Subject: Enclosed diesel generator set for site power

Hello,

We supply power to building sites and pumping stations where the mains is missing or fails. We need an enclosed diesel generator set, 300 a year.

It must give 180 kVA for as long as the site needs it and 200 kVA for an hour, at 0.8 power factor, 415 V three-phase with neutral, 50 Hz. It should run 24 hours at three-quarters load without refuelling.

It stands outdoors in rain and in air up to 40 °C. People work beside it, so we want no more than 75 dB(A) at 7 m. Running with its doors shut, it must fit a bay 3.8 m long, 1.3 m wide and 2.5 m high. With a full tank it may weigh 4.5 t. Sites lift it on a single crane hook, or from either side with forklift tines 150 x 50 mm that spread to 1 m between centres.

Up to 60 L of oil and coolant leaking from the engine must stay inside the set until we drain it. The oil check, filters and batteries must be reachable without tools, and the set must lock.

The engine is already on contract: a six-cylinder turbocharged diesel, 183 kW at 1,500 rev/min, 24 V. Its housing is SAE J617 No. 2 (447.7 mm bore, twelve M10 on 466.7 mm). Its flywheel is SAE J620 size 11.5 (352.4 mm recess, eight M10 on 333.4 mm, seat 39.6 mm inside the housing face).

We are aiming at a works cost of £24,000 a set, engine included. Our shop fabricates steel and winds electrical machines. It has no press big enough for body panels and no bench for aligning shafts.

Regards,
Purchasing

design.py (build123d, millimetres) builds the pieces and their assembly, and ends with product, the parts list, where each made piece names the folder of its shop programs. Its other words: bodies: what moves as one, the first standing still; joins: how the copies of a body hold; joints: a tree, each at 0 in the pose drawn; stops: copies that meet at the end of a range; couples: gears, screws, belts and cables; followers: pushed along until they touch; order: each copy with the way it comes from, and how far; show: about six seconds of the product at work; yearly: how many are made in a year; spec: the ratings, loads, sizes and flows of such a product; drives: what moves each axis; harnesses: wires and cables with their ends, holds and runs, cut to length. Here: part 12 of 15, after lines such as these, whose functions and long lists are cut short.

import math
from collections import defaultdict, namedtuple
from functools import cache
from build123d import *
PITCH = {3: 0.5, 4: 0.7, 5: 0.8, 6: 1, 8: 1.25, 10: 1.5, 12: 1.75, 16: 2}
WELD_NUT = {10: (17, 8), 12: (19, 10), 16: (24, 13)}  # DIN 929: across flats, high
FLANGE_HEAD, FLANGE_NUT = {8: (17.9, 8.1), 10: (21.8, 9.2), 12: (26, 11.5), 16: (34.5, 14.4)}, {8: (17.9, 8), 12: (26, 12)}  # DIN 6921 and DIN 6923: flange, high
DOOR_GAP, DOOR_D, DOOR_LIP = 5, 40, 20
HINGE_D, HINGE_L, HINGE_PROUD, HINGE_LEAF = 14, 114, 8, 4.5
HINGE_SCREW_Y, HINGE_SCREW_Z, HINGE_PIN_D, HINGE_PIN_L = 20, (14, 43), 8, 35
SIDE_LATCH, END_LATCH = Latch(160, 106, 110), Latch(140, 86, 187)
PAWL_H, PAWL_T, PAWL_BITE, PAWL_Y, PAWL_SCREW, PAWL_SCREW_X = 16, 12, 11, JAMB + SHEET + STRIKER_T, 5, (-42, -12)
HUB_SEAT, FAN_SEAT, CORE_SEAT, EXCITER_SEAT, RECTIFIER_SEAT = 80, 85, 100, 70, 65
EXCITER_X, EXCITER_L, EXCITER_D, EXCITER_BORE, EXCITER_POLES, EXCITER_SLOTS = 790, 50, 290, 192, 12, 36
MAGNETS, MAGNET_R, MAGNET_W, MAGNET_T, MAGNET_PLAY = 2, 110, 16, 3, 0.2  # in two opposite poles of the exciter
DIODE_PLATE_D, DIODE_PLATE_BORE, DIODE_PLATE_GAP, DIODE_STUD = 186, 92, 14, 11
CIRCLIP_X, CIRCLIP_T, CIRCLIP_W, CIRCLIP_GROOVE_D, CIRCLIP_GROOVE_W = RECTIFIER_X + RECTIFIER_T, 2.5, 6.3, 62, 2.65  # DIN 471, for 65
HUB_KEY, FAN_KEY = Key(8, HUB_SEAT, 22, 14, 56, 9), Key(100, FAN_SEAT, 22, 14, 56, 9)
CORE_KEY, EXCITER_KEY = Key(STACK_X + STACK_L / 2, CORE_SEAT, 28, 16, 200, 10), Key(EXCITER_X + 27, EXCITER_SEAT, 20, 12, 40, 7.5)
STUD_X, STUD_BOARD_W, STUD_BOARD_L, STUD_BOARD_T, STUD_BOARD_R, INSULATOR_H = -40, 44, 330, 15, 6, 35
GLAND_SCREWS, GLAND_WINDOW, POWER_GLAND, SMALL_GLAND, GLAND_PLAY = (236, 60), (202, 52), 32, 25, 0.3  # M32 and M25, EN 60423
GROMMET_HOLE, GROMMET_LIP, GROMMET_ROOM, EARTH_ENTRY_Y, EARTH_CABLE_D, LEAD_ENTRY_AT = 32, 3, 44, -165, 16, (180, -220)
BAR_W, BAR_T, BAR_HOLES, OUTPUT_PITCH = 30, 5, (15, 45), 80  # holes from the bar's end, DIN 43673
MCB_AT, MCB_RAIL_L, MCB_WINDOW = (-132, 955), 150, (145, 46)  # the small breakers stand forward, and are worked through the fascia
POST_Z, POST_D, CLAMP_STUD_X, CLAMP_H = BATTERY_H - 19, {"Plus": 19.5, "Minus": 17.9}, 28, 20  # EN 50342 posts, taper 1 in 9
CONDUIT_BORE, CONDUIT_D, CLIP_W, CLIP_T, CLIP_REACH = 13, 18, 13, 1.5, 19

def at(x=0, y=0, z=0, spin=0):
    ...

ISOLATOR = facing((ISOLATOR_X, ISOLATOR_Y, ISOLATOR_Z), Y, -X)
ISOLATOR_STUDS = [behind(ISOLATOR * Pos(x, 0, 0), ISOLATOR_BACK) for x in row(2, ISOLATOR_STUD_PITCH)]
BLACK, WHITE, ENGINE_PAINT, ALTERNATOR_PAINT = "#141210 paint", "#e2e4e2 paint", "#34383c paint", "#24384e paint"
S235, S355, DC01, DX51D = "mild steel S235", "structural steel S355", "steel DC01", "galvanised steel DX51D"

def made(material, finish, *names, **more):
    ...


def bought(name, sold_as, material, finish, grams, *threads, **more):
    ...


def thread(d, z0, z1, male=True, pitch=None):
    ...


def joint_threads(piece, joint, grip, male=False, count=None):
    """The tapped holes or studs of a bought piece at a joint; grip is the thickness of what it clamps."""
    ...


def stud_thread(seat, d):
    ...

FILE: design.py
for d, grams in ((10, 6), (12, 12)):
    bought(f"Conical washer M{d}", f"conical washer DIN 6796 M{d}", "spring steel", "zinc steel", grams)
bought("Flange nut M8", "serrated flange nut DIN 6923 M8", "cold-heading steel C10C", "zinc steel", 7, thread(8, 0, FLANGE_NUT[8][1], False))
bought("Flange nut M12", "flange nut DIN 6923 M12, plain face", "cold-heading steel C10C", "zinc steel", 21, thread(12, 0, FLANGE_NUT[12][1], False))
for d, finish, grams in ((10, BLACK, 9), (12, BLACK, 14), (16, WHITE, 29)):
    bought(f"Weld nut M{d}", f"weld nut DIN 929 M{d}", "cold-heading steel C10C", finish, grams, thread(d, 0, WELD_NUT[d][1], False))
bought("Door seal", "hollow EPDM sponge section 20 x 6, joined to a frame 702 x 1141", "foam", "black rubber", 60)
bought("Control door seal", "hollow EPDM sponge section 20 x 6, joined to a frame 606 x 1036", "foam", "black rubber", 50)
bought("Trench sealant", "silicone sealant, 55 ml", "silicone", "white plastic", 60)
bought("Window gasket", "glazing rubber, H section for 2 and 4 mm", "rubber EPDM", "black rubber", 130)
bought("Window pane", "toughened glass 330 x 212 x 4", "glass", "clear", 700)
bought("Roof scupper", "rectangular drain grommet 60 x 32", "rubber EPDM", "black rubber", 25)
for hand, sign in (("RH", 1), ("LH", -1)):
    for name, side in (("leaf", -1), ("flap", 1)):
        bought(f"Hinge {name} {hand}", f"lift-off hinge 114 x 14 {hand}", "stainless steel 304", "#5c554c paint", 110,
               *[{"male": False, "d": 5, "pitch": PITCH[5], "from": [-sign * side * DOOR_GAP / 2, HINGE_PROUD + HINGE_SCREW_Y, side * z],
                  "to": [sign * side * (HINGE_LEAF - DOOR_GAP / 2), HINGE_PROUD + HINGE_SCREW_Y, side * z]} for z in HINGE_SCREW_Z])
for name, latch, joint in (("Latch", SIDE_LATCH, "Left front"), ("Small latch", END_LATCH, "Control")):
    sold_as = f"locking paddle slam latch {latch.w} x {latch.h} with spring bolt"
    bought(f"{name} housing", sold_as, DC01, "black paint", 380, *joint_threads(f"{name} housing", f"{joint} latch", 0, male=True))
    bought(f"{name} paddle", sold_as, DC01, "#26241f paint", 220)
    bought(f"{name} bolt", sold_as, "zinc", "zinc steel", 230, *joint_threads(f"{name} bolt", f"{joint} pawl", PAWL_H))
    made(S235, "zinc steel", f"{name} pawl")
    bought(f"{name} lock", sold_as, "zinc", "chrome", 30)
bought("Holder peg", "rubber door holder, peg with M6 stud", "rubber EPDM", "black rubber", 35, thread(6, 0, -12))
bought("Holder socket", "rubber door holder, socket with M6 stud", "rubber EPDM", "black rubber", 60, thread(6, 0, -12))
bought("Door buffer", "rubber buffer 26 x 30 with M6 stud", "rubber EPDM", "black rubber", 22, thread(6, 0, -12))
for name, key, grams in (("Shaft key", HUB_KEY, 124), ("Core key", CORE_KEY, 682), ("Exciter key", EXCITER_KEY, 67)):
    bought(name, f"parallel key ISO 773 A {key.w} x {key.h} x {key.length}", "steel C45", "steel", grams)
bought("Rotating diode", "stud rectifier diode 70 A 1200 V, M6, three of each polarity", "copper", "nickel", 17, thread(6, 0, -DIODE_STUD))  # one piece for both
bought("Rectifier circlip", f"circlip DIN 471 {RECTIFIER_SEAT} x {CIRCLIP_T}", "spring steel", "blackened steel", 20, flexible=True)
bought("Exciter magnet", f"SmCo block magnet {EXCITER_L} x {MAGNET_W} x {MAGNET_T}, 300 C", "magnet SmCo", "nickel", 20)
bought("Varistor", "metal oxide varistor block 275 V with two M4 terminal sleeves", "cast epoxy", "black plastic", 12)
bought("Insulator", "standoff insulator 35 high, M8, 1000 V", "BMC", "#9c2f24 plastic", 60,
       thread(8, 0, 12, False), thread(8, INSULATOR_H, INSULATOR_H - 12, False))
for name, d in (("Power", POWER_GLAND), ("Small", SMALL_GLAND)):
    bought(f"{name} gland", f"cable gland M{d} x 1.5", "PA6", "black plastic", d, thread(d, 0, -10, pitch=1.5))
    bought(f"{name} gland nut", f"gland lock nut M{d} x 1.5", "PA6", "black plastic", 3, thread(d, 0, 5, False, 1.5))
bought("Blind grommet", "membrane grommet M32, IP67, for cables of 14 to 24", "rubber EPDM", "black rubber", 6)
bought("Earth grommet", f"cable grommet M32, bore {EARTH_CABLE_D}", "rubber EPDM", "black rubber", 5)
BREAKER = "moulded-case circuit breaker, 4 poles, 320 A 415 V 36 kA, with shunt trip and built-in earth-leakage release, 500 mA"
bought("Main breaker", BREAKER, "BMC", "dark grey plastic", 7400,
       *joint_threads("Main breaker", "breaker terminals", BAR_T))
bought("Breaker handle", BREAKER, "PA6-GF30 V0", "black plastic", 45)
bought("Current transformer", "current transformer 400/5 A 5 VA, window 30 x 10", "PC V0", "black plastic", 330)
bought("DIN rail", "DIN rail 35 x 7.5 x 400", DX51D, "zinc steel", 130)
bought("Breaker rail", f"DIN rail 35 x 7.5 x {MCB_RAIL_L}", DX51D, "zinc steel", 49)
bought("Miniature breaker", "miniature circuit breaker, 2 poles, C10 230 V 6 kA", "PA6 V0", "light grey plastic", 220)
bought("Sensing breaker", "miniature circuit breaker, 4 poles, C2 415 V 6 kA", "PA6 V0", "light grey plastic", 440)
bought("Rail terminal", "feed-through terminal block, 12 poles, 4 mm2 32 A 800 V", "PA6 V0", "grey plastic", 120)
bought("Battery charger", "DIN rail battery charger 240 V to 24 V 3 A, double insulated", "PC V0", "dark grey plastic", 330)
for name, grams in (("Wiring duct", 150), ("Duct lid", 60)):
    bought(name, "slotted wiring duct 60 x 60 x 400 with lid", "PVC", "grey plastic", grams)
bought("Cable lug", "tube cable lug 150 mm2, M12", "copper", "tin", 85)
bought("Loom clip", f"rubber-lined P-clip DIN 3016, {CONDUIT_D} mm, M6", DX51D, "zinc steel", 10)
bought("Loom fuse", "blade fuse ISO 8820-3, 32 V 15 A, in a sealed holder with 6.3 tabs", "PA6-GF30", "black plastic", 25)
for pole in POST_D:
    bought(f"{pole} clamp", f"battery post clamp, {pole.lower()}, with M8 stud", "brass CW617N", "tin", 110, stud_thread(at(CLAMP_STUD_X, 0, CLAMP_H), 8))
bought("Post boot", "insulating boot for a post clamp", "TPE", "red plastic", 20)
bought("Controller", "generator controller with display, 24 V 5 W", "PC-ABS V0", "dark grey plastic", 480, *joint_threads("Controller", "controller", 0, male=True))
STOP = "emergency stop switch 22 mm, latching, 1 NC, 24 V 10 A, IP65"
for name, sold_as, finish in (("Alarm lamp", "alarm lamp with buzzer 22 mm, 24 V 0.5 W", "yellow plastic"), ("Stop switch", STOP, "black plastic"),
                              ("Key switch", "key switch 22 mm, 24 V 10 A", "brass"), ("Transfer socket", "transfer switch socket 22 mm, 4 pins, 250 V 10 A", "black plastic")):
    bought(name, sold_as, "PA6 V0", finish, 45, thread(22, 0, -14, pitch=1))
bought("Stop button", STOP, "PA6 V0", "red plastic", 18)
bought("Device nut", "ring nut M22 x 1", "PA6", "black plastic", 2, thread(22, 0, 5, False, 1))
bought("Battery", "lead-acid starter battery 12 V 100 Ah 830 A, 353 x 175 x 190", "PP", "black plastic", 24000)
bought("Battery isolator", "battery isolator switch 24 V 300 A, lockable", "PA6-GF30", "black plastic", 280,
       *[stud_thread(ISOLATOR.inverse() * seat, 10) for seat in ISOLATOR_STUDS])
bought("Isolator knob", "battery isolator switch 24 V 300 A, lockable", "PA6-GF30", "red plastic", 25)
STANDARDS = {"Bolt": "ISO4017", "Screw": "ISO7045", "Nut": "ISO4032", "Lock nut": "ISO7040", "Washer": "ISO7089", "Clinch nut": "CLINCH"}
